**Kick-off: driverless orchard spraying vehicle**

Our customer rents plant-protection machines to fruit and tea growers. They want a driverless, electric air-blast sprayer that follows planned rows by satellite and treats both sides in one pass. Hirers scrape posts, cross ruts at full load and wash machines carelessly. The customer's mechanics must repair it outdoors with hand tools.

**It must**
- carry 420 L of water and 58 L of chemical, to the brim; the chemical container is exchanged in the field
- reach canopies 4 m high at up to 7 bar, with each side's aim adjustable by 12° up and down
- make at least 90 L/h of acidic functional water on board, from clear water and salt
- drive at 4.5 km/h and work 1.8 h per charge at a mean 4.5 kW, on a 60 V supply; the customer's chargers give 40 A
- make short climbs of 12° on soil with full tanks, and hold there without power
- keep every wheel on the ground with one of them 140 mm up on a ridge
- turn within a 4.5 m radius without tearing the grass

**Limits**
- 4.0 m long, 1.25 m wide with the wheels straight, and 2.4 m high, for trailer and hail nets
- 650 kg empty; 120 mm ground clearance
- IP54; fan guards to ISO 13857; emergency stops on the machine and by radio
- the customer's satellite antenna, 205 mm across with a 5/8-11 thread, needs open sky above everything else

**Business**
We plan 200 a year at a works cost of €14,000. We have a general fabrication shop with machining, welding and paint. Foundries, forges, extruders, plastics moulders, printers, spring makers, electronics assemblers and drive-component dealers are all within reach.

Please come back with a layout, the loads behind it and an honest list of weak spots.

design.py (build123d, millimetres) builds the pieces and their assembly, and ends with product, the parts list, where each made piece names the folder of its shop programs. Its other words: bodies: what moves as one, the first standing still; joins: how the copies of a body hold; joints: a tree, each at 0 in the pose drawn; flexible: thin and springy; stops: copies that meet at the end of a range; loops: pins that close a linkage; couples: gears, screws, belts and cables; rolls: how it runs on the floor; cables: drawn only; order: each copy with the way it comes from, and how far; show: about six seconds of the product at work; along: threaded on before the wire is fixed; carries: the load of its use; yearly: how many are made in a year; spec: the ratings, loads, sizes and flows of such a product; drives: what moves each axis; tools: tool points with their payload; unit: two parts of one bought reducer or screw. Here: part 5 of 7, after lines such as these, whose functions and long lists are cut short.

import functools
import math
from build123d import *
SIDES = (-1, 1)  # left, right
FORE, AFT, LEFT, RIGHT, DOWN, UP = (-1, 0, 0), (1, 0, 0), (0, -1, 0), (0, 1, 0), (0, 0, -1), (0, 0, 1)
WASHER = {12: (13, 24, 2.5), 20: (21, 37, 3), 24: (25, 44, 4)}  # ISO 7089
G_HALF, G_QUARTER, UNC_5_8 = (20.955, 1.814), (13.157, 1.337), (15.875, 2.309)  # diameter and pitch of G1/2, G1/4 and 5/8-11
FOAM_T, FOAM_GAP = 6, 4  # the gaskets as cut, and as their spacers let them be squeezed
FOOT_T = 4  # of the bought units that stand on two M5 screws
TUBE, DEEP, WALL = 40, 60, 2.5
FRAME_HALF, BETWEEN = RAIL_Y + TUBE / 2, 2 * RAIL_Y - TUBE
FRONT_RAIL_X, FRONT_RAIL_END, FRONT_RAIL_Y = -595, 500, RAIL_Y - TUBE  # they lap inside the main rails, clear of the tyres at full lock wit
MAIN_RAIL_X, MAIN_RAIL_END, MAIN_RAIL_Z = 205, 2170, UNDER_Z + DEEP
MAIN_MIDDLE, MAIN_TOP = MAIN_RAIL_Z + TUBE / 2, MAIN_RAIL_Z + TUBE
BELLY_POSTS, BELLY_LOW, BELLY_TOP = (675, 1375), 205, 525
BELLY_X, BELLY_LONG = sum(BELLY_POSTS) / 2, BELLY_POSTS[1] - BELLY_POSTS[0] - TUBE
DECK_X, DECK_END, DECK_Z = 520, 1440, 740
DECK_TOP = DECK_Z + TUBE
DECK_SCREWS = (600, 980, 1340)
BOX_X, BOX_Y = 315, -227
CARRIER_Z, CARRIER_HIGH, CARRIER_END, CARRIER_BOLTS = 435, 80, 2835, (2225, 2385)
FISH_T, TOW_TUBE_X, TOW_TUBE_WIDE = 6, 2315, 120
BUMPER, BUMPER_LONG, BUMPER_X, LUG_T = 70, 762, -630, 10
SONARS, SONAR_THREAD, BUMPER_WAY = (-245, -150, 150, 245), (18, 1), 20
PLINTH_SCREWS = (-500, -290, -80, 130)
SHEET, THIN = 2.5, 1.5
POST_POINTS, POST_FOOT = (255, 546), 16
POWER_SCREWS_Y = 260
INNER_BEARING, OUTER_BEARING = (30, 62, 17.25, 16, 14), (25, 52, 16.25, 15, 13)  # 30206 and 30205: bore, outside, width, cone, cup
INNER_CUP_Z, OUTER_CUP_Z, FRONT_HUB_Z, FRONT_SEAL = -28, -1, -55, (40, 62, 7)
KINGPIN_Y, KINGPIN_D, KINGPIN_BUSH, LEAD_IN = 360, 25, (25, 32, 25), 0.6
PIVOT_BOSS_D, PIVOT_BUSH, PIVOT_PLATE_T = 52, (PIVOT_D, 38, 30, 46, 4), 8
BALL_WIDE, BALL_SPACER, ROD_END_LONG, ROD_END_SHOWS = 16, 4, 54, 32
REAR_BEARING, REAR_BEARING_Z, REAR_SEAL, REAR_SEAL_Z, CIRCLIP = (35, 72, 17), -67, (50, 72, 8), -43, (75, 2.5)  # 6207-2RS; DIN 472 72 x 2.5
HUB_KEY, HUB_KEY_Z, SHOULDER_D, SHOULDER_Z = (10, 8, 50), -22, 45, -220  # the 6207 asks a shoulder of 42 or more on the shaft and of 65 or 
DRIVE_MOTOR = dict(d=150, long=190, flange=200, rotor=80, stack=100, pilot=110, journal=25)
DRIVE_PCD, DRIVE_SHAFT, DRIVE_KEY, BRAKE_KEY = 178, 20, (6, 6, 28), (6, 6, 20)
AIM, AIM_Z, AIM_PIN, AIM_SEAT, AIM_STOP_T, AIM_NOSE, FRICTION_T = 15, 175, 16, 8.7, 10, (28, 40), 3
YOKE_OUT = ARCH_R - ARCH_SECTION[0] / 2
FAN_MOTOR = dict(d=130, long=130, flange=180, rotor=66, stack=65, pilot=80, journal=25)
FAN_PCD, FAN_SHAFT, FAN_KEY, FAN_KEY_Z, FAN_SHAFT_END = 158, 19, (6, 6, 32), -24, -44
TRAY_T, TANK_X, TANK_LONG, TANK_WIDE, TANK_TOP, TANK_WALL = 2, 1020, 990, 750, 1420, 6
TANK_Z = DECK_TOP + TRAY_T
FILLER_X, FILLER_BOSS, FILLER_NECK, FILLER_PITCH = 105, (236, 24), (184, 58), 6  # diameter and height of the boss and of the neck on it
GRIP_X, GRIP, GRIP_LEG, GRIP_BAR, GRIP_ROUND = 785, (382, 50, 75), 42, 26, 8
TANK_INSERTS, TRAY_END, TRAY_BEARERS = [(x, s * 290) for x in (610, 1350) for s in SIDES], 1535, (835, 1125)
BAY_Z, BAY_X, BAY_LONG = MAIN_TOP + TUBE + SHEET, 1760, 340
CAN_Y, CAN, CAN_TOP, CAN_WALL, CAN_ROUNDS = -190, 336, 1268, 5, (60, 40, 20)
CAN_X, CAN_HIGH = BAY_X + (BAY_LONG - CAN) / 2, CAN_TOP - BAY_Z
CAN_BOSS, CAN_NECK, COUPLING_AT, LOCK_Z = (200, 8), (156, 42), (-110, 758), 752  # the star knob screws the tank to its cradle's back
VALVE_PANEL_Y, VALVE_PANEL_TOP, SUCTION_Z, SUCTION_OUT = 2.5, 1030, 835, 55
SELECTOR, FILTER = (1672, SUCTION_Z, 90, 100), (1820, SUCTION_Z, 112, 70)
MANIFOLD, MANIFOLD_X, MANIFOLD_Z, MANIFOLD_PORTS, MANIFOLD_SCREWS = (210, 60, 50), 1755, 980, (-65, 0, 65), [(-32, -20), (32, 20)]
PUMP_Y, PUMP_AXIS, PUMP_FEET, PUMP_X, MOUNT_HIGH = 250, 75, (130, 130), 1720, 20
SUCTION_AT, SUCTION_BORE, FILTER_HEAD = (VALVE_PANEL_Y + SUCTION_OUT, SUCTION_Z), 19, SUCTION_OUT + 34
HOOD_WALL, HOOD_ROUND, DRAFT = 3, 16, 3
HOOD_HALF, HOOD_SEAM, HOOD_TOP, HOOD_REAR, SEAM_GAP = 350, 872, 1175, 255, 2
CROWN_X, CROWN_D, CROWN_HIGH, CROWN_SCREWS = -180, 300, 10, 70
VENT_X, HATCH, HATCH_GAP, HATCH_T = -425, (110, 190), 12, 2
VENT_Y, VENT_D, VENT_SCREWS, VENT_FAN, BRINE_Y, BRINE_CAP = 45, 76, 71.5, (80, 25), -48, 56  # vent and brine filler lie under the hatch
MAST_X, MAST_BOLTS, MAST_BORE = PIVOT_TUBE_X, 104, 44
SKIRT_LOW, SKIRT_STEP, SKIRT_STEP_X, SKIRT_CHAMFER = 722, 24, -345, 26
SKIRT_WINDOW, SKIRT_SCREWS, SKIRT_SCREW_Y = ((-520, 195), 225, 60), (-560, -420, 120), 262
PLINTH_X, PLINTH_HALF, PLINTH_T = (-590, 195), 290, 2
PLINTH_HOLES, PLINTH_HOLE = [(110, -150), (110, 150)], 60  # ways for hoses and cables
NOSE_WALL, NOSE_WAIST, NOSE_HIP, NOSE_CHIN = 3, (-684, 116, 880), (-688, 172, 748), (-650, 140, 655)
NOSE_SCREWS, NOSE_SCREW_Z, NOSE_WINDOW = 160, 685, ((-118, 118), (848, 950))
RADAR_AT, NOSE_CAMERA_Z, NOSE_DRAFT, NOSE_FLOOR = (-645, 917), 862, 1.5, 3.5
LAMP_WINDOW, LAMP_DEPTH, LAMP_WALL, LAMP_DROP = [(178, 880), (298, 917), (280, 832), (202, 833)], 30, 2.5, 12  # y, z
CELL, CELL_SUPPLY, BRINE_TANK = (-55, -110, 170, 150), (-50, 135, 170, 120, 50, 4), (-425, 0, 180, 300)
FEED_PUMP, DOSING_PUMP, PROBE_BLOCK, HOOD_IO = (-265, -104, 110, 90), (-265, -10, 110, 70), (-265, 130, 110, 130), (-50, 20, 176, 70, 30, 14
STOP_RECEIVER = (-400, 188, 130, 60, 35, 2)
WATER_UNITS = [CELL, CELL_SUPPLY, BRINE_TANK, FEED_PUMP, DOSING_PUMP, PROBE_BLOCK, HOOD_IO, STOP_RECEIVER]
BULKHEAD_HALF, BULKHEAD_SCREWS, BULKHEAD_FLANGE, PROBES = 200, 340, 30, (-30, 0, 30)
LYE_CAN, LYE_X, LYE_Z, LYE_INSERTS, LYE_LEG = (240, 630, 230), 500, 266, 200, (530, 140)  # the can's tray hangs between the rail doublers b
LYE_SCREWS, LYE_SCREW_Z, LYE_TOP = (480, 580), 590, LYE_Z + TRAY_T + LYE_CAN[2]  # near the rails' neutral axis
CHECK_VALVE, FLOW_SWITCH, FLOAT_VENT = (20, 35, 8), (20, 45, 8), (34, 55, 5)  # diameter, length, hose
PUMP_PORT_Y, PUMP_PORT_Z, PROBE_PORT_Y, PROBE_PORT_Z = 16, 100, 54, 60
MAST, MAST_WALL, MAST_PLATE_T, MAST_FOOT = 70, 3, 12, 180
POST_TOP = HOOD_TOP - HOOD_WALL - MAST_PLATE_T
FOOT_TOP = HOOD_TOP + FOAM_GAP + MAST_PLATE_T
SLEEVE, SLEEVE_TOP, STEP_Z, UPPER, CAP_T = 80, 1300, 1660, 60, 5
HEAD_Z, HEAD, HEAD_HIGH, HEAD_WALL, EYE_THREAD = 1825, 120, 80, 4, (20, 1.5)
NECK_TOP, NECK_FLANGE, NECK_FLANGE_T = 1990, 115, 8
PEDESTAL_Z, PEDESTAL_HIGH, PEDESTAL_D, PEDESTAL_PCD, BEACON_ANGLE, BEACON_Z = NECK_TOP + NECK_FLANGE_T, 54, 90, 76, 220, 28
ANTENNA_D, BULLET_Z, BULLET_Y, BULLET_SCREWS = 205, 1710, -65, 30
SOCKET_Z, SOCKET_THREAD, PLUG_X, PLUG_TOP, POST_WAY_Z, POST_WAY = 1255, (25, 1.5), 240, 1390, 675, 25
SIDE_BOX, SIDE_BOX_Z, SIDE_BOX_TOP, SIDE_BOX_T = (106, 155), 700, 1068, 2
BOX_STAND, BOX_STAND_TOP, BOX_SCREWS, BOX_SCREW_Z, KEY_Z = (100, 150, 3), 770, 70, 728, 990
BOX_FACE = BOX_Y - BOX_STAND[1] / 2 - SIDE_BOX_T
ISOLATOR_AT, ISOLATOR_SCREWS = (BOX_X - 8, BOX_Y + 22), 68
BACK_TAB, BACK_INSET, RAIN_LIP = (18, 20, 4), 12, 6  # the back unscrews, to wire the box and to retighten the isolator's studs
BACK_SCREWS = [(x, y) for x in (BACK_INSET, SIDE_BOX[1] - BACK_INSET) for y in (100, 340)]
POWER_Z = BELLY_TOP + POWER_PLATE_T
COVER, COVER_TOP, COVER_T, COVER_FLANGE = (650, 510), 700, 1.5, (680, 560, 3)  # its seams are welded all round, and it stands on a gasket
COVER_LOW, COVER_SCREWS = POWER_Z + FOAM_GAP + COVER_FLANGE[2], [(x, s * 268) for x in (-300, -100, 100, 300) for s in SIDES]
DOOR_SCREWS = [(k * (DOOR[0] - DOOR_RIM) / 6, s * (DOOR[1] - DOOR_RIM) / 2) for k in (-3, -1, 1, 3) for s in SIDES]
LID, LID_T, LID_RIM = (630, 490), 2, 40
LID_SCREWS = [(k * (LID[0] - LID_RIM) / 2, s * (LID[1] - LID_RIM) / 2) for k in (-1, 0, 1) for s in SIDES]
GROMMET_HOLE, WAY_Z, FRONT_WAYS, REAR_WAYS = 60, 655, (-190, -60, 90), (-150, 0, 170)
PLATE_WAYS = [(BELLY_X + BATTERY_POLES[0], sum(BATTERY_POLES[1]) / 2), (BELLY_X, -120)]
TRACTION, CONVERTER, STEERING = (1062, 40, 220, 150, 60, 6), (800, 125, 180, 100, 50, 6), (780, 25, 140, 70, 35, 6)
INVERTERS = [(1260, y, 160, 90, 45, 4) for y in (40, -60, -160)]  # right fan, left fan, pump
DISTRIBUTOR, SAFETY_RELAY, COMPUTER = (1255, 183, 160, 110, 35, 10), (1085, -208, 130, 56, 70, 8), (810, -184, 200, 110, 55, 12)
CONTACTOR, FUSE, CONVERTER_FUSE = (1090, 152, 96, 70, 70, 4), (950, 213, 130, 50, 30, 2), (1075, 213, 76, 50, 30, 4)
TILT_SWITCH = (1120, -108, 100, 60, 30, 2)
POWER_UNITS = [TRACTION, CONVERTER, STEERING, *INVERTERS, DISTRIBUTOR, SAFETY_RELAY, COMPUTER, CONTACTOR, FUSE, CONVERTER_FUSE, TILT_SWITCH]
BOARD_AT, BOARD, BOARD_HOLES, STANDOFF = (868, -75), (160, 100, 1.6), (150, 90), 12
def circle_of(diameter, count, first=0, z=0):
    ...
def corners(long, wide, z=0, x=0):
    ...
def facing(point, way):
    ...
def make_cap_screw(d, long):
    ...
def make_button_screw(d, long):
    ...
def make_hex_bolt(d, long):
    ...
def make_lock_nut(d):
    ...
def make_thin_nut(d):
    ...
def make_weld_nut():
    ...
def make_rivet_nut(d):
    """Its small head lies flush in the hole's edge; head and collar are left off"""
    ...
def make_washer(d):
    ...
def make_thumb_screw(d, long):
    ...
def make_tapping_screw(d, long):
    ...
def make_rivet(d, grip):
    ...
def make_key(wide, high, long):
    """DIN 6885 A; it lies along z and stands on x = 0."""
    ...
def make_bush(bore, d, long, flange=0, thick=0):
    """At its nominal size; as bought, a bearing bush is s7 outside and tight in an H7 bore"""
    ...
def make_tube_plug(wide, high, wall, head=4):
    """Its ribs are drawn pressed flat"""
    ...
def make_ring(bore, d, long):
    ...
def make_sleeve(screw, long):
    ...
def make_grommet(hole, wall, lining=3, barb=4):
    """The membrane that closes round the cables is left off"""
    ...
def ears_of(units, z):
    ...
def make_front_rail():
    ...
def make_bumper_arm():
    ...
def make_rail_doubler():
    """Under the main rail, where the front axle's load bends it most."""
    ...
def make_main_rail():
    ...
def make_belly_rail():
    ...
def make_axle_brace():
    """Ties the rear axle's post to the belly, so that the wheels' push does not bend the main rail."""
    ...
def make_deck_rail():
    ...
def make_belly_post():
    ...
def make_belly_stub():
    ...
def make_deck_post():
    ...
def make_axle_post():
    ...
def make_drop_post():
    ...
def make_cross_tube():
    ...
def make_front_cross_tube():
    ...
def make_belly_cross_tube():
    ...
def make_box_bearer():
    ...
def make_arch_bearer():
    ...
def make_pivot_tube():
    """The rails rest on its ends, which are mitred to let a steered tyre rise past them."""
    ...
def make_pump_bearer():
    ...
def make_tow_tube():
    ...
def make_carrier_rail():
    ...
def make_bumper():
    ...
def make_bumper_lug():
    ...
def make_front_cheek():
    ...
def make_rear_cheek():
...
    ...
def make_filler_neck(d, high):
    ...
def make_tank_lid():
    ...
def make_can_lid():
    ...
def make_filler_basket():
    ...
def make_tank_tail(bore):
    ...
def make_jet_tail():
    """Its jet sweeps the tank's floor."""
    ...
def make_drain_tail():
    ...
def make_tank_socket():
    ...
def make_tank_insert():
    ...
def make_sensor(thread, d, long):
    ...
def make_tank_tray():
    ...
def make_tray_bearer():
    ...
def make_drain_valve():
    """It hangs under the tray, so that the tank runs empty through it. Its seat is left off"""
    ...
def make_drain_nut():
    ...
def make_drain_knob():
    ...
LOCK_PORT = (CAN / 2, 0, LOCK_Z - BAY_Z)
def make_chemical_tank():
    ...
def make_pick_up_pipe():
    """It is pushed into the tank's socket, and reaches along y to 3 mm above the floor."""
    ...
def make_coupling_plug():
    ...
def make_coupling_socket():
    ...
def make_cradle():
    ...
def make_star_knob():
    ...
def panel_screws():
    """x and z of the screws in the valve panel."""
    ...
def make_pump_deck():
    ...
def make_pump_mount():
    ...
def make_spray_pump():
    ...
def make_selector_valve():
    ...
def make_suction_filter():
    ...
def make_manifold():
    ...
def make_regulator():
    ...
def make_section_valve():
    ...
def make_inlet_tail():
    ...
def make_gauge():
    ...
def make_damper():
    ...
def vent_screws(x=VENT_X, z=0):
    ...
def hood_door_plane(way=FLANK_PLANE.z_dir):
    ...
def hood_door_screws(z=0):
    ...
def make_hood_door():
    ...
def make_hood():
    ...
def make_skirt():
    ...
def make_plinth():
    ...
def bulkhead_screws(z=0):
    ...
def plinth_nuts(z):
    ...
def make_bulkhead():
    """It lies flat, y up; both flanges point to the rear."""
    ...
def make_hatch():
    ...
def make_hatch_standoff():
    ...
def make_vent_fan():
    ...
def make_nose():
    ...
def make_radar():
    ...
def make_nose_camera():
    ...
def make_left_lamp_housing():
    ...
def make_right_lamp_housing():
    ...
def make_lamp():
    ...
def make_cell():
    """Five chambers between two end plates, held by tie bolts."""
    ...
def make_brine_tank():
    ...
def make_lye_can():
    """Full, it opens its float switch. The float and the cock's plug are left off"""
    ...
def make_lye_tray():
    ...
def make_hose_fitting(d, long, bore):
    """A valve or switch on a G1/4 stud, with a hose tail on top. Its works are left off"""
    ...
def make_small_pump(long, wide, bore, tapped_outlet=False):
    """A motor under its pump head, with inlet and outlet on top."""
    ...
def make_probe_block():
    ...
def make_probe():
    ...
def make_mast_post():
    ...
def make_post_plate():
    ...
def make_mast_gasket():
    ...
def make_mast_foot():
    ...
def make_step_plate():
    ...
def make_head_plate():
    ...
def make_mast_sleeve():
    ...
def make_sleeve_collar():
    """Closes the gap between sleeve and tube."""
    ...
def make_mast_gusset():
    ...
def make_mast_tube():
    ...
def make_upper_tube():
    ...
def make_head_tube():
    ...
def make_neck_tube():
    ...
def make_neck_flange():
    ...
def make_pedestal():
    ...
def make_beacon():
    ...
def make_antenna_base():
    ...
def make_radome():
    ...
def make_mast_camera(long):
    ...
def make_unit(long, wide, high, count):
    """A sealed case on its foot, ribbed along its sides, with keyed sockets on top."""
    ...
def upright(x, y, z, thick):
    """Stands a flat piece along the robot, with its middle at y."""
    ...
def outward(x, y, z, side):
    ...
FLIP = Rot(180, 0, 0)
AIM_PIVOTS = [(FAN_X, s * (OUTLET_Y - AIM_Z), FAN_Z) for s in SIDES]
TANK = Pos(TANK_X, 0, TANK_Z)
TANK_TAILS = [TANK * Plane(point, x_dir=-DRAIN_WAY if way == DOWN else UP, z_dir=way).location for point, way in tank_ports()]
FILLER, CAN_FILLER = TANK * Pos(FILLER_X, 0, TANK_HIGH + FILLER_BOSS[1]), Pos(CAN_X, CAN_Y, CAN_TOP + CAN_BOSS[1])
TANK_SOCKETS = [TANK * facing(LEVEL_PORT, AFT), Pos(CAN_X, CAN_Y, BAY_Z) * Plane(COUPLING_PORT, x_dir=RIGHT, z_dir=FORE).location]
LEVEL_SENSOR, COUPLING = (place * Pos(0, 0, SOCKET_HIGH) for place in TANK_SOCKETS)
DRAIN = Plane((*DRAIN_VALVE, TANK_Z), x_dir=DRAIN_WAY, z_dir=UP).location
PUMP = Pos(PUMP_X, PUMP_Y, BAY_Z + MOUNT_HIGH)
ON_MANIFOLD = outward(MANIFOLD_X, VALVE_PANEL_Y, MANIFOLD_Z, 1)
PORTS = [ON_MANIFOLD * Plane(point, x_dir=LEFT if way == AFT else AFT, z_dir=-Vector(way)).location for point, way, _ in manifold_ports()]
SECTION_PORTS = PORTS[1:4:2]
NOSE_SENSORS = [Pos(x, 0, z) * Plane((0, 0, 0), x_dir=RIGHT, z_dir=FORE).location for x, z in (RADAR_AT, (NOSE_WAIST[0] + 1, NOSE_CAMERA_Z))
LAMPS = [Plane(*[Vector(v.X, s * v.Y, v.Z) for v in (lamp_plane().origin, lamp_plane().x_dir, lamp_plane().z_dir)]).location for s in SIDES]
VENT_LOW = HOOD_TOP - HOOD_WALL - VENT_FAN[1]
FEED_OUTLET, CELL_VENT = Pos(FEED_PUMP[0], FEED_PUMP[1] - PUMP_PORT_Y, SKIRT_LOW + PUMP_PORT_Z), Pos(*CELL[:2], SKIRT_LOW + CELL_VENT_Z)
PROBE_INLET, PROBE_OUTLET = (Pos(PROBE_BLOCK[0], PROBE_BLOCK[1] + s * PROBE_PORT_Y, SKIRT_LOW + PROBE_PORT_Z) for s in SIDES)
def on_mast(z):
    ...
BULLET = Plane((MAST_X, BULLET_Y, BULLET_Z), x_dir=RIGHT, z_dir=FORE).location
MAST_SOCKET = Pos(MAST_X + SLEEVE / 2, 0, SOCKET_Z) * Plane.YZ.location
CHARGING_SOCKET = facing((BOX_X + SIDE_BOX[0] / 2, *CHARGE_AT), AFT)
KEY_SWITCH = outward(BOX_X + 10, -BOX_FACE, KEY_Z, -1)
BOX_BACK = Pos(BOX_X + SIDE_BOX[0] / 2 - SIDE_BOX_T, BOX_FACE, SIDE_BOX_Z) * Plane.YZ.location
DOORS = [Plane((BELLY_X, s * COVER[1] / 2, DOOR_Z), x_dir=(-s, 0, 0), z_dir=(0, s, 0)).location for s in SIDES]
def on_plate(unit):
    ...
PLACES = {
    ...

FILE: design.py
    "Aim sleeve": [Pos(p) * facing((YOKE_OUT, 0, 0), AFT) for p in AIM_PIVOTS],
    "Clamping lever": [Pos(p) * Plane((YOKE_OUT + 5, 0, 0), x_dir=DOWN, z_dir=AFT).location for p in AIM_PIVOTS],
    # tanks
    "Tank tray": [Pos(0, 0, DECK_TOP)],
    "Tray bearer": [Pos(x, 0, DECK_Z + TUBE / 2) for x in TRAY_BEARERS],
    "Deck nut": [outward(x, FRAME_HALF, DECK_Z + TUBE / 2, s) for x in DECK_SCREWS for s in SIDES],
    "Deck screw": [outward(x, FRAME_HALF + TRAY_T, DECK_Z + TUBE / 2, s) for x in DECK_SCREWS for s in SIDES],
    "Water tank": [TANK],
    "Tank handle": [Pos(GRIP_X, 0, TANK_TOP) * Rot(90, 0, 0)],
    "Suction tail": [TANK_TAILS[4]],
    "Drain tail": [TANK_TAILS[3]],
    "Jet tail": [TANK_TAILS[0]],
    "Small tail": TANK_TAILS[1:3],
    "Tank socket": TANK_SOCKETS,
    "Tank insert": [Pos(x, y, TANK_Z) for x, y in TANK_INSERTS] + [Pos(CAN_X, CAN_Y, BAY_Z) * facing(LOCK_PORT, FORE)],
    "Tank screw": [Pos(x, y, DECK_TOP) * FLIP for x, y in TANK_INSERTS],
    "Level sensor": [LEVEL_SENSOR],
    "Tank neck": [FILLER],
    "Filler basket": [FILLER * Pos(0, 0, FILLER_NECK[1] - 22)],
    "Tank lid": [FILLER * Pos(0, 0, FILLER_NECK[1])],
    "Drain valve": [DRAIN],
    "Drain knob": [DRAIN],
    "Drain nut": [DRAIN],
    "Cradle": [Pos(BAY_X, CAN_Y, BAY_Z)],
    "Chemical tank": [Pos(CAN_X, CAN_Y, BAY_Z)],
    "Pick-up pipe": [TANK_SOCKETS[1]],
    "Can neck": [CAN_FILLER],
    "Can lid": [CAN_FILLER * Pos(0, 0, CAN_NECK[1])],
    "Can handle": [CAN_FILLER * Pos(0, 0, CAN_NECK[1] + 20)],
    "Coupling plug": [COUPLING],
    "Coupling socket": [COUPLING],
    "Star knob": [facing((BAY_X + BAY_LONG / 2 + SHEET, CAN_Y, LOCK_Z), AFT)],
    # pump bay
    "Pump deck": [Pos(0, 0, BAY_Z)],
    "Mount nut": [PUMP * Pos(p) for p in corners(*PUMP_FEET, -MOUNT_HIGH)],
    "Pump mount": [PUMP * Pos(p) for p in corners(*PUMP_FEET, -MOUNT_HIGH)],
    "Spray pump": [PUMP],
    "Pump screw": [PUMP * Pos(p) for p in corners(*PUMP_FEET, FOOT_T)],
    "Selector valve": [outward(SELECTOR[0], VALVE_PANEL_Y, SUCTION_Z, 1)],

    "Suction filter": [outward(FILTER[0], VALVE_PANEL_Y, SUCTION_Z, 1)],
    "Valve nut": [outward(x, VALVE_PANEL_Y, z, 1) for x, z in panel_screws()],
    "Valve screw": [outward(x, VALVE_PANEL_Y + FOOT_T, z, 1) for x, z in panel_screws()[:4]],
    "Manifold": [ON_MANIFOLD],
    "Manifold screw": [outward(x, VALVE_PANEL_Y + MANIFOLD[2], z, 1) for x, z in panel_screws()[4:]],
    "Regulator": [PORTS[0]],
    "Section valve": SECTION_PORTS,
    "Inlet tail": [PORTS[2]],
    "Pressure sensor": [PORTS[4]],
    "Gauge": [PORTS[5]],
    "Damper": [PORTS[6]],
    # hood
    "Plinth": [Pos(0, 0, SKIRT_LOW)],
    "Plinth nut": [Pos(p) * FLIP for p in plinth_nuts(SKIRT_LOW - PLINTH_T)],
    "Nose nut": [facing((PLINTH_X[0] + PLINTH_T, s * NOSE_SCREWS / 2, NOSE_SCREW_Z), AFT) for s in SIDES],
    "Plinth grommet": [Pos(x, y, SKIRT_LOW - PLINTH_T) for x, y in PLINTH_HOLES],
    "Rail nut": [Pos(x, s * FRONT_RAIL_Y, MAIN_TOP) for x in PLINTH_SCREWS for s in SIDES],
    "Plinth screw": [Pos(x, s * FRONT_RAIL_Y, MAIN_TOP + PLINTH_T) for x in PLINTH_SCREWS for s in SIDES],
    "Skirt": [Pos()],
    "Skirt screw": [Pos(x, s * SKIRT_SCREW_Y, SKIRT_LOW + HOOD_WALL) for x in SKIRT_SCREWS[:2] for s in SIDES],
    "Skirt spacer": [Pos(SKIRT_SCREWS[2], s * SKIRT_SCREW_Y, SKIRT_LOW) for s in SIDES],
    "Spacer screw": [Pos(SKIRT_SCREWS[2], s * SKIRT_SCREW_Y, SKIRT_LOW + SKIRT_STEP + HOOD_WALL) for s in SIDES],
    "Bulkhead": [Pos(CROWN_X - 18, 0, SKIRT_LOW) * Plane.YZ.location],
    "Bulkhead screw": [Pos(p) for p in bulkhead_screws(SKIRT_LOW + PLINTH_T)],
    "Cell": [Pos(*CELL[:2], SKIRT_LOW)],
    "Cell supply": [Pos(*CELL_SUPPLY[:2], SKIRT_LOW)],
    "Brine tank": [Pos(*BRINE_TANK[:2], SKIRT_LOW)],
    "Feed pump": [Pos(*FEED_PUMP[:2], SKIRT_LOW)],
    "Dosing pump": [Pos(*DOSING_PUMP[:2], SKIRT_LOW)],
    "Probe block": [Pos(*PROBE_BLOCK[:2], SKIRT_LOW)],
    "Probe": [Pos(PROBE_BLOCK[0], PROBE_BLOCK[1] + y, SKIRT_LOW + PROBE_PORT_Z) for y in PROBES],
    "Check valve": [FEED_OUTLET, PROBE_OUTLET],
    "Flow switch": [PROBE_INLET],
    "Float vent": [CELL_VENT],
    "Lye tray": [Pos(LYE_X, 0, LYE_Z)],
    "Lye can": [Pos(LYE_X, 0, LYE_Z + TRAY_T)],
    "Lye can screw": [Pos(LYE_X, s * LYE_INSERTS, LYE_Z) * FLIP for s in SIDES],
    "Lye tray nut": [facing((x, s * BETWEEN / 2, LYE_SCREW_Z), (0, -s, 0)) for x in LYE_SCREWS for s in SIDES],
    "Lye tray screw": [facing((x, s * (BETWEEN / 2 - TRAY_T), LYE_SCREW_Z), (0, -s, 0)) for x in LYE_SCREWS for s in SIDES],
    "Hood input module": [Pos(*HOOD_IO[:2], SKIRT_LOW)],
    "Stop receiver": [Pos(*STOP_RECEIVER[:2], SKIRT_LOW)],
    "Water unit screw": [Pos(p) for p in ears_of(WATER_UNITS, SKIRT_LOW + FOOT_T)],
    "Hood": [Pos()],
    "Hood door": [hood_door_plane().location],
    "Hood door nut": [hood_door_plane().location * Pos(p) for p in hood_door_screws()],
    "Hood door screw": [hood_door_plane().location * Pos(p) for p in hood_door_screws(HOOD_WALL)],
    "Crown nut": [Pos(CROWN_X, s * CROWN_SCREWS / 2, HOOD_TOP + CROWN_HIGH - HOOD_WALL - PLINTH_T) * FLIP for s in SIDES],
    "Crown screw": [Pos(CROWN_X, s * CROWN_SCREWS / 2, HOOD_TOP + CROWN_HIGH) for s in SIDES],
    "Hatch": [Pos(VENT_X, 0, HOOD_TOP + HATCH_GAP)],
    "Hatch standoff": [Pos(p) for p in vent_screws(z=HOOD_TOP)],
    "Vent fan": [Pos(VENT_X, VENT_Y, VENT_LOW)],
    "Vent screw": [Pos(p) * FLIP for p in vent_screws(z=VENT_LOW)],
    "Hatch screw": [Pos(p) for p in vent_screws(z=HOOD_TOP + HATCH_GAP + HATCH_T)],
    "Left lamp housing": [LAMPS[0]],
    "Right lamp housing": [LAMPS[1]],
    "Lamp": [lamp * Pos(0, s * LAMP_DROP, LAMP_WALL - LAMP_DEPTH) for lamp, s in zip(LAMPS, SIDES)],
    "Nose": [Pos()],
    "Nose screw": [facing((PLINTH_X[0] - NOSE_FLOOR, s * NOSE_SCREWS / 2, NOSE_SCREW_Z), FORE) for s in SIDES],
    "Radar": [NOSE_SENSORS[0]],
    "Nose camera": [NOSE_SENSORS[1]],
    "Sensor washer": [sensor * Pos(0, 0, -wall) * FLIP for sensor, wall in zip(NOSE_SENSORS, (NOSE_WALL, NOSE_FLOOR))],
    "Sensor nut": [sensor * Pos(0, 0, -wall - WASHER[12][2]) * FLIP for sensor, wall in zip(NOSE_SENSORS, (NOSE_WALL, NOSE_FLOOR))],
    # mast
    "Mast post": [on_mast(MAIN_RAIL_Z)],
    "Post grommet": [facing((MAST_X + MAST / 2 - MAST_WALL, 0, POST_WAY_Z), AFT)],
    "Post plate": [on_mast(POST_TOP)],
    "Mast gasket": [on_mast(HOOD_TOP)],
    "Mast spacer": [Pos(p) for p in corners(MAST_BOLTS, MAST_BOLTS, HOOD_TOP - HOOD_WALL, MAST_X)],
    "Mast foot": [on_mast(FOOT_TOP - MAST_PLATE_T)],
    "Mast tube": [on_mast(FOOT_TOP)],
    "Mast sleeve": [on_mast(FOOT_TOP)],
    "Sleeve collar": [on_mast(SLEEVE_TOP)],
    "Mast gusset": [on_mast(FOOT_TOP) * Rot(0, 0, angle) * upright(SLEEVE / 2, 0, 0, CAP_T) for angle in (90, 180, 270)],
    "Step plate": [on_mast(STEP_Z)],
    "Upper tube": [on_mast(STEP_Z + CAP_T)],
    "Head plate": [on_mast(z) for z in (HEAD_Z - CAP_T, HEAD_Z + HEAD_HIGH)],
    "Head tube": [on_mast(HEAD_Z)],
    "Neck tube": [on_mast(HEAD_Z + HEAD_HIGH + CAP_T)],
    "Neck flange": [on_mast(NECK_TOP)],
    "Mast bolt": [Pos(p) for p in corners(MAST_BOLTS, MAST_BOLTS, FOOT_TOP, MAST_X)],
    "Pedestal": [on_mast(PEDESTAL_Z)],
    "Pedestal screw": [on_mast(NECK_TOP) * Pos(p) * FLIP for p in circle_of(PEDESTAL_PCD, 4)],
    "Beacon": [on_mast(PEDESTAL_Z + BEACON_Z) * Rot(0, 0, BEACON_ANGLE) * facing((PEDESTAL_D / 2 - 2, 0, 0), AFT)],
    "Antenna base": [on_mast(PEDESTAL_Z + PEDESTAL_HIGH)],
    "Radome": [on_mast(PEDESTAL_Z + PEDESTAL_HIGH + 26)],
    "Row camera": [on_mast(HEAD_Z + HEAD_HIGH / 2) * facing((s * HEAD / 2, 0, 0), (s, 0, 0)) for s in SIDES],
    "Canopy camera": [outward(MAST_X, HEAD / 2, HEAD_Z + HEAD_HIGH / 2, s) for s in SIDES],
    "Bullet box": [BULLET],
    "Bullet barrel": [BULLET],
    "Bullet hood": [BULLET],
    "Bullet screw": [outward(MAST_X, MAST_WALL - UPPER / 2, BULLET_Z + s * BULLET_SCREWS / 2, 1) for s in SIDES],
    "Mast socket": [MAST_SOCKET],
    "Mast plug": [MAST_SOCKET],
    # side box
    "Box stand": [Pos(BOX_X, BOX_Y, MAIN_TOP)],
    "Side box": [Pos(BOX_X - SIDE_BOX[0] / 2, BOX_FACE, SIDE_BOX_Z) * Plane.YZ.location],
    "Box back": [BOX_BACK],
    "Back tab": [BOX_BACK * Pos(x, y, -BACK_TAB[2]) * Rot(0, 0, 180 * (x > BACK_INSET)) for x, y in BACK_SCREWS],
    "Back screw": [BOX_BACK * Pos(*p, SIDE_BOX_T) for p in BACK_SCREWS],
    "Box nut": [outward(BOX_X + s * BOX_SCREWS / 2, -BOX_FACE - SIDE_BOX_T, BOX_SCREW_Z, -1) for s in SIDES],
    "Box screw": [outward(BOX_X + s * BOX_SCREWS / 2, -BOX_FACE, BOX_SCREW_Z, -1) for s in SIDES],
    "Charging socket": [CHARGING_SOCKET],
    "Charging nut": [CHARGING_SOCKET * Pos(0, 0, -SIDE_BOX_T) * FLIP],
    "Isolator": [Pos(*ISOLATOR_AT, SIDE_BOX_TOP)],
    "Isolator handle": [Pos(*ISOLATOR_AT, SIDE_BOX_TOP) * Rot(0, 0, -40)],
    "Isolator nut": [Pos(ISOLATOR_AT[0], ISOLATOR_AT[1] + s * ISOLATOR_SCREWS / 2, SIDE_BOX_TOP - SIDE_BOX_T) * FLIP for s in SIDES],
    "Isolator screw": [Pos(ISOLATOR_AT[0], ISOLATOR_AT[1] + s * ISOLATOR_SCREWS / 2, SIDE_BOX_TOP + FOOT_T) for s in SIDES],
    "Key switch": [KEY_SWITCH],
    "Key switch nut": [KEY_SWITCH * Pos(0, 0, -SIDE_BOX_T) * FLIP],
    # power box
    "Power plate": [Pos(BELLY_X, 0, POWER_Z)],
    "Plate nut": [Pos(x, s * POWER_SCREWS_Y, BELLY_TOP) for x in BELLY_POSTS for s in SIDES],
    "Plate screw": [Pos(x, s * POWER_SCREWS_Y, POWER_Z) for x in BELLY_POSTS for s in SIDES],
    "Plate grommet": [Pos(x, y, BELLY_TOP) for x, y in PLATE_WAYS],
    "Traction controller": [on_plate(TRACTION)],
    "Motor controller": [on_plate(unit) for unit in INVERTERS],
    "Steering driver": [on_plate(STEERING)],
    "Converter": [on_plate(CONVERTER)],
    "Distributor": [on_plate(DISTRIBUTOR)],
    "Safety relay": [on_plate(SAFETY_RELAY)],
    "Computer": [on_plate(COMPUTER)],
    "Contactor": [on_plate(CONTACTOR)],
    "Main fuse": [on_plate(FUSE)],
    "Converter fuse": [on_plate(CONVERTER_FUSE)],
    "Tilt switch": [on_plate(TILT_SWITCH)],
    "Unit screw": [Pos(p) for p in ears_of(POWER_UNITS, POWER_Z + FOOT_T)],
    "Standoff": [on_plate(BOARD_AT) * Pos(p) for p in corners(*BOARD_HOLES)],
    "Controller board": [on_plate(BOARD_AT) * Pos(0, 0, STANDOFF)],
    "Board screw": [on_plate(BOARD_AT) * Pos(p) for p in corners(*BOARD_HOLES, STANDOFF + BOARD[2])],
    "Power cover": [Pos(BELLY_X, 0, COVER_TOP)],
    "Cover side": [door * Pos(0, 0, -COVER_T) for door in DOORS],
    "Cover flange": [Pos(BELLY_X, 0, POWER_Z + FOAM_GAP)],
    "Cover gasket": [Pos(BELLY_X, 0, POWER_Z)],
    "Cover spacer": [Pos(BELLY_X + x, y, POWER_Z) for x, y in COVER_SCREWS],
    "Cover grommet": [facing((BELLY_X + s * COVER[0] / 2, y, WAY_Z), (-s, 0, 0)) for s, ways in zip(SIDES, (FRONT_WAYS, REAR_WAYS)) for y in ways],
    "Cover screw": [Pos(BELLY_X + x, y, COVER_LOW) for x, y in COVER_SCREWS],
    "Lid nut": [Pos(BELLY_X + x, y, COVER_TOP) for x, y in LID_SCREWS],
    "Lid spacer": [Pos(BELLY_X + x, y, COVER_TOP) for x, y in LID_SCREWS],
    "Lid gasket": [Pos(BELLY_X, 0, COVER_TOP)],
    "Power lid": [Pos(BELLY_X, 0, COVER_TOP + FOAM_GAP)],
    "Lid screw": [Pos(BELLY_X + x, y, COVER_TOP + FOAM_GAP + LID_T) for x, y in LID_SCREWS],
    "Door nut": [door * Pos(p) for p in DOOR_SCREWS for door in DOORS],
    "Door spacer": [door * Pos(p) for p in DOOR_SCREWS for door in DOORS],
    "Door gasket": [door * Pos(0, 0, (FOAM_GAP - FOAM_T) / 2) for door in DOORS],
    "Power door": [door * Pos(0, 0, FOAM_GAP) for door in DOORS],
    "Door screw": [door * Pos(*p, FOAM_GAP + LID_T) for p in DOOR_SCREWS for door in DOORS],
}


def placed(places, shape):
    return [place * shape for place in places]


if __name__ == "__main__":
    assembly = Compound(children=[
        *placed(PLACES["Main rail"], make_main_rail()),  # Main rail
        *placed(PLACES["Front rail"], make_front_rail()),  # Front rail
        *placed(PLACES["Bumper arm"], make_bumper_arm()),  # Bumper arm
        *placed(PLACES["Rail doubler"], make_rail_doubler()),  # Rail doubler
        *placed(PLACES["Belly rail"], make_belly_rail()),  # Belly rail
        *placed(PLACES["Axle brace"], make_axle_brace()),  # Axle brace
        *placed(PLACES["Deck rail"], make_deck_rail()),  # Deck rail
        *placed(PLACES["Belly post"], make_belly_post()),  # Belly post
        *placed(PLACES["Belly stub"], make_belly_stub()),  # Belly stub
        *placed(PLACES["Deck post"], make_deck_post()),  # Deck post
        *placed(PLACES["Axle post"], make_axle_post()),  # Axle post
        *placed(PLACES["Drop post"], make_drop_post()),  # Drop post
        *placed(PLACES["Cross tube"], make_cross_tube()),  # Cross tube
        *placed(PLACES["Front cross tube"], make_front_cross_tube()),  # Front cross tube
        *placed(PLACES["Belly cross tube"], make_belly_cross_tube()),  # Belly cross tube
        *placed(PLACES["Box bearer"], make_box_bearer()),  # Box bearer
        *placed(PLACES["Arch bearer"], make_arch_bearer()),  # Arch bearer
        *placed(PLACES["Pivot tube"], make_pivot_tube()),  # Pivot tube
        *placed(PLACES["Pump bearer"], make_pump_bearer()),  # Pump bearer
        *placed(PLACES["Bumper lug"], make_bumper_lug()),  # Bumper lug
        *placed(PLACES["Front cheek"], make_front_cheek()),  # Front cheek
        *placed(PLACES["Rear cheek"], make_rear_cheek()),  # Rear cheek
        *placed(PLACES["Stop bar"], make_stop_bar()),  # Stop bar
        *placed(PLACES["Tray bar"], make_tray_bar()),  # Tray bar
        *placed(PLACES["Axle pad"], make_axle_pad()),  # Axle pad
        *placed(PLACES["Fish plate"], make_fish_plate()),  # Fish plate
        *placed(PLACES["Eye plate"], make_eye_plate()),  # Eye plate
        *placed(PLACES["Front gusset"], make_front_gusset()),  # Front gusset
        *placed(PLACES["Rear gusset"], make_rear_gusset()),  # Rear gusset
        *placed(PLACES["Panel strip"], make_panel_strip()),  # Panel strip
        *placed(PLACES["End wall"], make_end_wall()),  # End wall
        *placed(PLACES["Guard hoop"], make_guard_hoop()),  # Guard hoop
        *placed(PLACES["Hoop sleeve"], make_hoop_sleeve()),  # Hoop sleeve
        *placed(PLACES["Hoop stud"], make_weld_stud(14)),  # Hoop stud
        *placed(PLACES["Hoop handle"], make_ball_handle()),  # Hoop handle
        *placed(PLACES["Carrier rail"], make_carrier_rail()),  # Carrier rail
        *placed(PLACES["Tow tube"], make_tow_tube()),  # Tow tube
        *placed(PLACES["Tail plate"], make_tail_plate()),  # Tail plate
        *placed(PLACES["Carrier sleeve"], make_sleeve(12, TUBE)),  # Carrier sleeve
        *placed(PLACES["Arch sleeve"], make_sleeve(10, TUBE)),  # Arch sleeve
        *placed(PLACES["Bumper sleeve"], make_sleeve(10, BUMPER)),  # Bumper sleeve
        *placed(PLACES["Saddle sleeve"], make_sleeve(6, TUBE)),  # Saddle sleeve
        *placed(PLACES["Carrier bolt"], make_hex_bolt(12, 65)),  # Carrier bolt
        *placed(PLACES["Carrier nut"], make_lock_nut(12)),  # Carrier nut
        *placed(PLACES["Tow tube plug"], make_tube_plug(TOW_TUBE_WIDE, DEEP, WALL)),  # Tow tube plug
        *placed(PLACES["Carrier plug"], make_tube_plug(TUBE, CARRIER_HIGH, WALL)),  # Carrier plug
        *placed(PLACES["Bumper"], make_bumper()),  # Bumper
        *placed(PLACES["Bumper plug"], make_tube_plug(BUMPER, BUMPER, WALL)),  # Bumper plug
        *placed(PLACES["Bumper bolt"], make_hex_bolt(10, 80)),  # Bumper bolt
        *placed(PLACES["Bumper grommet"], make_grommet(BUMPER_WAY, WALL, 1.25, 0.6)),  # Bumper grommet
        *placed(PLACES["Sonar"], make_sonar()),  # Sonar
        *placed(PLACES["Lashing eye"], make_lashing_eye()),  # Lashing eye
        *placed(PLACES["Cable saddle"], make_cable_saddle()),  # Cable saddle
        *placed(PLACES["Saddle screw"], make_cap_screw(6, 50)),  # Saddle screw
        *placed(PLACES["Reflector"], make_reflector()),  # Reflector
        *placed(PLACES["Fixing nut"], make_rivet_nut(6)),  # Fixing nut
        *placed(PLACES["Fixing screw"], make_button_screw(6, 12)),  # Fixing screw
        *placed(PLACES["Post foot"], make_tube_plug(TUBE, TUBE, WALL, POST_FOOT)),  # Post foot
        *placed(PLACES["Battery tray"], make_battery_tray()),  # Battery tray
        *placed(PLACES["Tray bolt"], make_cap_screw(8, 14)),  # Tray bolt
        *placed(PLACES["Battery"], make_battery()),  # Battery
        *placed(PLACES["Battery screw"], make_cap_screw(8, 14)),  # Battery screw
        *placed(PLACES["Belly panel"], make_belly_panel()),  # Belly panel
        *placed(PLACES["Panel nut"], make_rivet_nut(6)),  # Panel nut
        *placed(PLACES["Panel screw"], make_button_screw(6, 16)),  # Panel screw
        *placed(PLACES["Tyre"], make_tyre()),  # Tyre
        *placed(PLACES["Outer rim"], make_outer_rim()),  # Outer rim
        *placed(PLACES["Tyre valve"], make_tyre_valve()),  # Tyre valve
        *placed(PLACES["Inner rim"], make_rim_half()),  # Inner rim
        *placed(PLACES["Wheel disc"], make_wheel_disc()),  # Wheel disc
        *placed(PLACES["Rim screw"], make_button_screw(8, 14)),  # Rim screw
        *placed(PLACES["Wheel bolt"], make_hex_bolt(12, 30)),  # Wheel bolt
        *placed(PLACES["Grease cap"], make_grease_cap()),  # Grease cap
        *placed(PLACES["Front hub"], make_front_hub()),  # Front hub
        *placed(PLACES["Inner cup"], make_bearing_cup(INNER_BEARING)),  # Inner cup
        *placed(PLACES["Inner cone"], make_bearing_cone(INNER_BEARING)),  # Inner cone
        *placed(PLACES["Outer cup"], make_bearing_cup(OUTER_BEARING)),  # Outer cup
        *placed(PLACES["Outer cone"], make_bearing_cone(OUTER_BEARING)),  # Outer cone
        *placed(PLACES["Front seal"], make_shaft_seal(*FRONT_SEAL)),  # Front seal
        *placed(PLACES["Spindle washer"], make_washer(20)),  # Spindle washer
        *placed(PLACES["Spindle nut"], make_castle_nut()),  # Spindle nut
        *placed(PLACES["Split pin"], make_split_pin()),  # Split pin
        *placed(PLACES["Axle beam"], make_axle_beam()),  # Axle beam
        *placed(PLACES["Kingpin boss"], make_kingpin_boss()),  # Kingpin boss
        *placed(PLACES["Pivot boss"], make_pivot_boss()),  # Pivot boss
        *placed(PLACES["Pivot plate"], make_pivot_plate()),  # Pivot plate
        *placed(PLACES["Actuator post"], make_actuator_post()),  # Actuator post
        *placed(PLACES["Actuator tab"], make_actuator_tab()),  # Actuator tab
        *placed(PLACES["Pivot bush"], make_bush(*PIVOT_BUSH)),  # Pivot bush
        *placed(PLACES["Pivot pin"], make_pivot_pin()),  # Pivot pin
        *placed(PLACES["Pivot washer"], make_washer(20)),  # Pivot washer
        *placed(PLACES["Pivot nut"], make_lock_nut(20)),  # Pivot nut
        *placed(PLACES["Axle buffer"], make_axle_buffer()),  # Axle buffer
        *placed(PLACES["Kingpin bush"], make_bush(*KINGPIN_BUSH)),  # Kingpin bush
        *placed(PLACES["Knuckle"], make_knuckle()),  # Knuckle
        *placed(PLACES["Steering arm"], make_steering_arm()),  # Steering arm
        *placed(PLACES["Actuator lever"], make_actuator_lever()),  # Actuator lever
        *placed(PLACES["Kingpin"], make_kingpin()),  # Kingpin
        *placed(PLACES["Cross pin"], make_cross_pin()),  # Cross pin
        *placed(PLACES["Thrust ring"], make_thrust_ring()),  # Thrust ring
        *placed(PLACES["Thrust washer"], make_thrust_washer()),  # Thrust washer
        *placed(PLACES["Kingpin seal"], make_kingpin_seal()),  # Kingpin seal
        *placed(PLACES["Grease nipple"], make_grease_nipple()),  # Grease nipple
        *placed(PLACES["Kingpin washer"], make_washer(20)),  # Kingpin washer
        *placed(PLACES["Kingpin nut"], make_thin_nut(20)),  # Kingpin nut
        *placed(PLACES["Stub axle"], make_stub_axle()),  # Stub axle
        *placed(PLACES["Stub washer"], make_washer(20)),  # Stub washer
        *placed(PLACES["Stub nut"], make_lock_nut(20)),  # Stub nut
        *placed(PLACES["Tie rod"], make_tie_rod()),  # Tie rod
        *placed(PLACES["Rod end"], make_rod_end()),  # Rod end
        *placed(PLACES["Rod end ball"], make_rod_end_ball()),  # Rod end ball
        *placed(PLACES["Jam nut"], make_thin_nut(12)),  # Jam nut
        *placed(PLACES["Ball spacer"], make_bush(12.2, 17, BALL_SPACER)),  # Ball spacer
        *placed(PLACES["Ball bolt"], make_hex_bolt(12, 50)),  # Ball bolt
        *placed(PLACES["Ball nut"], make_lock_nut(12)),  # Ball nut
        *placed(PLACES["Steering actuator"], make_steering_actuator()),  # Steering actuator
        *placed(PLACES["Actuator rod"], make_actuator_rod()),  # Actuator rod
        *placed(PLACES["Swing sensor"], make_swing_sensor()),  # Swing sensor
        *placed(PLACES["Swing screw"], make_cap_screw(4, 10)),  # Swing screw
        *placed(PLACES["Clevis pin"], make_clevis_pin()),  # Clevis pin
        *placed(PLACES["Pin clip"], make_pin_clip()),  # Pin clip
        *placed(PLACES["Gearbox"], make_gearbox()),  # Gearbox
        *placed(PLACES["Side gear"], make_side_gear()),  # Side gear
        *placed(PLACES["Crown wheel"], make_crown_wheel()),  # Crown wheel
        *placed(PLACES["Lay shaft"], make_lay_shaft()),  # Lay shaft
        *placed(PLACES["Input pinion"], make_input_pinion()),  # Input pinion
        *placed(PLACES["Axle tube"], make_axle_tube()),  # Axle tube
        *placed(PLACES["Tube flange"], make_tube_flange()),  # Tube flange
        *placed(PLACES["Tube screw"], make_cap_screw(10, 25)),  # Tube screw
        *placed(PLACES["Saddle cheek"], make_saddle_cheek()),  # Saddle cheek
        *placed(PLACES["Saddle plate"], make_saddle_plate()),  # Saddle plate
        *placed(PLACES["Saddle bolt"], make_hex_bolt(10, 20)),  # Saddle bolt
        *placed(PLACES["Half shaft"], make_half_shaft()),  # Half shaft
        *placed(PLACES["Hub key"], make_key(*HUB_KEY)),  # Hub key
        *placed(PLACES["Bearing outer ring"], make_bearing_outer_ring(*REAR_BEARING)),  # Bearing outer ring
        *placed(PLACES["Bearing inner ring"], make_bearing_inner_ring(*REAR_BEARING)),  # Bearing inner ring
        *placed(PLACES["Circlip"], make_circlip()),  # Circlip
        *placed(PLACES["Rear seal"], make_shaft_seal(*REAR_SEAL)),  # Rear seal
        *placed(PLACES["Rear hub"], make_rear_hub()),  # Rear hub
        *placed(PLACES["Hub washer"], make_washer(24)),  # Hub washer
        *placed(PLACES["Hub nut"], make_lock_nut(24)),  # Hub nut
        *placed(PLACES["Drive motor"], make_drive_motor()),  # Drive motor
        *placed(PLACES["Drive stator"], make_motor_stator(**DRIVE_MOTOR)),  # Drive stator
        *placed(PLACES["Drive motor bearing"], make_motor_bearing(**DRIVE_MOTOR)),  # Drive motor bearing
        *placed(PLACES["Drive rotor"], make_drive_rotor()),  # Drive rotor
        *placed(PLACES["Drive key"], make_key(*DRIVE_KEY)),  # Drive key
        *placed(PLACES["Drive motor screw"], make_cap_screw(8, 25)),  # Drive motor screw
        *placed(PLACES["Brake key"], make_key(*BRAKE_KEY)),  # Brake key
        *placed(PLACES["Brake"], make_brake()),  # Brake
        *placed(PLACES["Brake disc"], make_brake_disc()),  # Brake disc
        *placed(PLACES["Brake screw"], make_cap_screw(6, 75)),  # Brake screw
        *placed(PLACES["Motor encoder"], make_motor_encoder()),  # Motor encoder
        *placed(PLACES["Encoder screw"], make_cap_screw(4, 10)),  # Encoder screw
        *placed(PLACES["Arch foot"], make_arch_foot()),  # Arch foot
        *placed(PLACES["Fan arch"], make_fan_arch()),  # Fan arch
        *placed(PLACES["Fan yoke"], make_fan_yoke()),  # Fan yoke
        *placed(PLACES["Arch shroud"], make_arch_shroud()),  # Arch shroud
        *placed(PLACES["Shroud nut"], make_rivet_nut(5)),  # Shroud nut
        *placed(PLACES["Shroud screw"], make_cap_screw(5, 16)),  # Shroud screw
        *placed(PLACES["Arch bolt"], make_hex_bolt(10, 65)),  # Arch bolt
        *placed(PLACES["Arch nut"], make_lock_nut(10)),  # Arch nut
        *placed(PLACES["Stop box"], make_stop_box()),  # Stop box
        *placed(PLACES["Stop button"], make_stop_button()),  # Stop button
        *placed(PLACES["Stop nut"], make_rivet_nut(4)),  # Stop nut
        *placed(PLACES["Stop screw"], make_cap_screw(4, 16)),  # Stop screw
        *placed(PLACES["Fan duct"], make_fan_duct()),  # Fan duct
        *placed(PLACES["Duct band"], make_duct_band()),  # Duct band
        *placed(PLACES["Trunnion"], make_trunnion()),  # Trunnion
        *placed(PLACES["Aim stop"], make_aim_stop()),  # Aim stop
        *placed(PLACES["Nozzle ring"], make_nozzle_ring()),  # Nozzle ring
        *placed(PLACES["Ring inlet"], make_ring_inlet()),  # Ring inlet
        *placed(PLACES["Nozzle boss"], make_nozzle_boss()),  # Nozzle boss
        *placed(PLACES["Drip stop"], make_drip_stop()),  # Drip stop
        *placed(PLACES["Duct stud"], make_weld_stud(30)),  # Duct stud
        *placed(PLACES["Duct handle"], make_ball_handle()),  # Duct handle
        *placed(PLACES["Nozzle"], make_nozzle()),  # Nozzle
        *placed(PLACES["Guard star"], make_guard_star()),  # Guard star
        *placed(PLACES["Outlet spiral"], make_outlet_spiral()),  # Outlet spiral
        *placed(PLACES["Guard screw"], make_tapping_screw(4.8, 13)),  # Guard screw
        *placed(PLACES["Motor spider"], make_motor_spider()),  # Motor spider
        *placed(PLACES["Inlet spiral"], make_inlet_spiral()),  # Inlet spiral
        *placed(PLACES["Spider bolt"], make_hex_bolt(8, 35)),  # Spider bolt
        *placed(PLACES["Spider nut"], make_lock_nut(8)),  # Spider nut
        *placed(PLACES["Fan motor"], make_fan_motor()),  # Fan motor
        *placed(PLACES["Fan stator"], make_motor_stator(**FAN_MOTOR)),  # Fan stator
        *placed(PLACES["Fan motor bearing"], make_motor_bearing(**FAN_MOTOR)),  # Fan motor bearing
        *placed(PLACES["Fan rotor"], make_fan_rotor()),  # Fan rotor
        *placed(PLACES["Fan motor screw"], make_cap_screw(8, 30)),  # Fan motor screw
        *placed(PLACES["Fan motor nut"], make_lock_nut(8)),  # Fan motor nut
        *placed(PLACES["Fan key"], make_key(*FAN_KEY)),  # Fan key
        *placed(PLACES["Fan hub"], make_fan_hub()),  # Fan hub
        *placed(PLACES["End washer"], make_ring(6.6, 26, 3)),  # End washer
        *placed(PLACES["End screw"], make_cap_screw(6, 20)),  # End screw
        *placed(PLACES["Blade star"], make_blade_star()),  # Blade star
        *placed(PLACES["Fan blade"], make_fan_blade()),  # Fan blade
        *placed(PLACES["Blade rivet"], make_rivet(5, 9)),  # Blade rivet
        *placed(PLACES["Star screw"], make_cap_screw(6, 16)),  # Star screw

        *placed(PLACES["Friction washer"], make_ring(AIM_PIN + 0.4, 36, FRICTION_T)),  # Friction washer
        *placed(PLACES["Shoulder screw"], make_shoulder_screw()),  # Shoulder screw
        *placed(PLACES["Aim sleeve"], make_aim_sleeve()),  # Aim sleeve
        *placed(PLACES["Clamping lever"], make_clamping_lever()),  # Clamping lever
        *placed(PLACES["Tank tray"], make_tank_tray()),  # Tank tray
        *placed(PLACES["Tray bearer"], make_tray_bearer()),  # Tray bearer
        *placed(PLACES["Deck nut"], make_rivet_nut(6)),  # Deck nut
        *placed(PLACES["Deck screw"], make_button_screw(6, 16)),  # Deck screw
        *placed(PLACES["Water tank"], make_water_tank()),  # Water tank
        *placed(PLACES["Tank handle"], make_tank_handle()),  # Tank handle
        *placed(PLACES["Suction tail"], make_tank_tail(SUCTION_BORE)),  # Suction tail
        *placed(PLACES["Drain tail"], make_drain_tail()),  # Drain tail
        *placed(PLACES["Jet tail"], make_jet_tail()),  # Jet tail
        *placed(PLACES["Small tail"], make_tank_tail(8)),  # Small tail
        *placed(PLACES["Tank socket"], make_tank_socket()),  # Tank socket
        *placed(PLACES["Tank insert"], make_tank_insert()),  # Tank insert
        *placed(PLACES["Tank screw"], make_cap_screw(8, 20)),  # Tank screw
        *placed(PLACES["Level sensor"], make_sensor(G_HALF[0], 27, 42)),  # Level sensor
        *placed(PLACES["Tank neck"], make_filler_neck(*FILLER_NECK)),  # Tank neck
        *placed(PLACES["Filler basket"], make_filler_basket()),  # Filler basket
        *placed(PLACES["Tank lid"], make_tank_lid()),  # Tank lid
        *placed(PLACES["Drain valve"], make_drain_valve()),  # Drain valve
        *placed(PLACES["Drain knob"], make_drain_knob()),  # Drain knob
        *placed(PLACES["Drain nut"], make_drain_nut()),  # Drain nut
        *placed(PLACES["Cradle"], make_cradle()),  # Cradle
        *placed(PLACES["Chemical tank"], make_chemical_tank()),  # Chemical tank
        *placed(PLACES["Pick-up pipe"], make_pick_up_pipe()),  # Pick-up pipe
        *placed(PLACES["Can neck"], make_filler_neck(*CAN_NECK)),  # Can neck
        *placed(PLACES["Can lid"], make_can_lid()),  # Can lid
        *placed(PLACES["Can handle"], make_ball_handle()),  # Can handle
        *placed(PLACES["Coupling plug"], make_coupling_plug()),  # Coupling plug
        *placed(PLACES["Coupling socket"], make_coupling_socket()),  # Coupling socket
        *placed(PLACES["Star knob"], make_star_knob()),  # Star knob
        *placed(PLACES["Pump deck"], make_pump_deck()),  # Pump deck
        *placed(PLACES["Mount nut"], make_rivet_nut(6)),  # Mount nut
        *placed(PLACES["Pump mount"], make_pump_mount()),  # Pump mount
        *placed(PLACES["Spray pump"], make_spray_pump()),  # Spray pump
        *placed(PLACES["Pump screw"], make_cap_screw(6, 10)),  # Pump screw
        *placed(PLACES["Selector valve"], make_selector_valve()),  # Selector valve
        *placed(PLACES["Suction filter"], make_suction_filter()),  # Suction filter
        *placed(PLACES["Valve nut"], make_rivet_nut(5)),  # Valve nut
        *placed(PLACES["Valve screw"], make_cap_screw(5, 16)),  # Valve screw
        *placed(PLACES["Manifold"], make_manifold()),  # Manifold
        *placed(PLACES["Manifold screw"], make_cap_screw(5, 65)),  # Manifold screw
        *placed(PLACES["Regulator"], make_regulator()),  # Regulator
        *placed(PLACES["Section valve"], make_section_valve()),  # Section valve
        *placed(PLACES["Inlet tail"], make_inlet_tail()),  # Inlet tail
        *placed(PLACES["Pressure sensor"], make_sensor(G_QUARTER[0], 22, 55)),  # Pressure sensor
        *placed(PLACES["Gauge"], make_gauge()),  # Gauge
        *placed(PLACES["Damper"], make_damper()),  # Damper
        *placed(PLACES["Plinth"], make_plinth()),  # Plinth
        *placed(PLACES["Plinth nut"], make_weld_nut()),  # Plinth nut
        *placed(PLACES["Nose nut"], make_weld_nut()),  # Nose nut
        *placed(PLACES["Plinth grommet"], make_grommet(PLINTH_HOLE, PLINTH_T)),  # Plinth grommet
        *placed(PLACES["Rail nut"], make_rivet_nut(6)),  # Rail nut
        *placed(PLACES["Plinth screw"], make_button_screw(6, 16)),  # Plinth screw
        *placed(PLACES["Skirt"], make_skirt()),  # Skirt
        *placed(PLACES["Skirt screw"], make_button_screw(5, 10)),  # Skirt screw
        *placed(PLACES["Skirt spacer"], make_ring(5.3, 12, SKIRT_STEP)),  # Skirt spacer
        *placed(PLACES["Spacer screw"], make_button_screw(5, 35)),  # Spacer screw
        *placed(PLACES["Bulkhead"], make_bulkhead()),  # Bulkhead
        *placed(PLACES["Bulkhead screw"], make_cap_screw(5, 10)),  # Bulkhead screw
        *placed(PLACES["Cell"], make_cell()),  # Cell
        *placed(PLACES["Cell supply"], make_unit(*CELL_SUPPLY[2:])),  # Cell supply
        *placed(PLACES["Brine tank"], make_brine_tank()),  # Brine tank
        *placed(PLACES["Feed pump"], make_small_pump(*FEED_PUMP[2:], 8, tapped_outlet=True)),  # Feed pump
        *placed(PLACES["Dosing pump"], make_small_pump(*DOSING_PUMP[2:], 5)),  # Dosing pump
        *placed(PLACES["Probe block"], make_probe_block()),  # Probe block
        *placed(PLACES["Probe"], make_probe()),  # Probe
        *placed(PLACES["Check valve"], make_hose_fitting(*CHECK_VALVE)),  # Check valve
        *placed(PLACES["Flow switch"], make_hose_fitting(*FLOW_SWITCH)),  # Flow switch
        *placed(PLACES["Float vent"], make_hose_fitting(*FLOAT_VENT)),  # Float vent
        *placed(PLACES["Lye tray"], make_lye_tray()),  # Lye tray
        *placed(PLACES["Lye can"], make_lye_can()),  # Lye can
        *placed(PLACES["Lye can screw"], make_cap_screw(8, 20)),  # Lye can screw
        *placed(PLACES["Lye tray nut"], make_rivet_nut(6)),  # Lye tray nut
        *placed(PLACES["Lye tray screw"], make_button_screw(6, 16)),  # Lye tray screw
        *placed(PLACES["Hood input module"], make_unit(*HOOD_IO[2:])),  # Hood input module
        *placed(PLACES["Stop receiver"], make_unit(*STOP_RECEIVER[2:])),  # Stop receiver
        *placed(PLACES["Water unit screw"], make_cap_screw(5, 12)),  # Water unit screw
        *placed(PLACES["Hood"], make_hood()),  # Hood
        *placed(PLACES["Hood door"], make_hood_door()),  # Hood door
        *placed(PLACES["Hood door nut"], make_rivet_nut(4)),  # Hood door nut
        *placed(PLACES["Hood door screw"], make_thumb_screw(4, 16)),  # Hood door screw
        *placed(PLACES["Crown nut"], make_weld_nut()),  # Crown nut
        *placed(PLACES["Crown screw"], make_cap_screw(5, 10)),  # Crown screw
        *placed(PLACES["Hatch"], make_hatch()),  # Hatch
        *placed(PLACES["Hatch standoff"], make_hatch_standoff()),  # Hatch standoff
        *placed(PLACES["Vent fan"], make_vent_fan()),  # Vent fan
        *placed(PLACES["Vent screw"], make_cap_screw(4, 35)),  # Vent screw
        *placed(PLACES["Hatch screw"], make_thumb_screw(4, 6)),  # Hatch screw
        *placed(PLACES["Left lamp housing"], make_left_lamp_housing()),  # Left lamp housing
        *placed(PLACES["Right lamp housing"], make_right_lamp_housing()),  # Right lamp housing
        *placed(PLACES["Lamp"], make_lamp()),  # Lamp
        *placed(PLACES["Nose"], make_nose()),  # Nose
        *placed(PLACES["Nose screw"], make_cap_screw(5, 12)),  # Nose screw
        *placed(PLACES["Radar"], make_radar()),  # Radar
        *placed(PLACES["Nose camera"], make_nose_camera()),  # Nose camera
        *placed(PLACES["Sensor washer"], make_washer(12)),  # Sensor washer
        *placed(PLACES["Sensor nut"], make_thin_nut(12)),  # Sensor nut
        *placed(PLACES["Mast post"], make_mast_post()),  # Mast post
        *placed(PLACES["Post grommet"], make_grommet(POST_WAY, MAST_WALL, 1.25, 0.6)),  # Post grommet
        *placed(PLACES["Post plate"], make_post_plate()),  # Post plate
        *placed(PLACES["Mast gasket"], make_mast_gasket()),  # Mast gasket
        *placed(PLACES["Mast spacer"], make_ring(10.5, 18, HOOD_WALL + FOAM_GAP)),  # Mast spacer
        *placed(PLACES["Mast foot"], make_mast_foot()),  # Mast foot
        *placed(PLACES["Mast tube"], make_mast_tube()),  # Mast tube
        *placed(PLACES["Mast sleeve"], make_mast_sleeve()),  # Mast sleeve
        *placed(PLACES["Sleeve collar"], make_sleeve_collar()),  # Sleeve collar
        *placed(PLACES["Mast gusset"], make_mast_gusset()),  # Mast gusset
        *placed(PLACES["Step plate"], make_step_plate()),  # Step plate
        *placed(PLACES["Upper tube"], make_upper_tube()),  # Upper tube
        *placed(PLACES["Head plate"], make_head_plate()),  # Head plate
        *placed(PLACES["Head tube"], make_head_tube()),  # Head tube
        *placed(PLACES["Neck tube"], make_neck_tube()),  # Neck tube
        *placed(PLACES["Neck flange"], make_neck_flange()),  # Neck flange
        *placed(PLACES["Mast bolt"], make_cap_screw(10, 30)),  # Mast bolt
        *placed(PLACES["Pedestal"], make_pedestal()),  # Pedestal
        *placed(PLACES["Pedestal screw"], make_cap_screw(5, 16)),  # Pedestal screw
        *placed(PLACES["Beacon"], make_beacon()),  # Beacon
        *placed(PLACES["Antenna base"], make_antenna_base()),  # Antenna base
        *placed(PLACES["Radome"], make_radome()),  # Radome
        *placed(PLACES["Row camera"], make_mast_camera(35)),  # Row camera
        *placed(PLACES["Canopy camera"], make_mast_camera(70)),  # Canopy camera
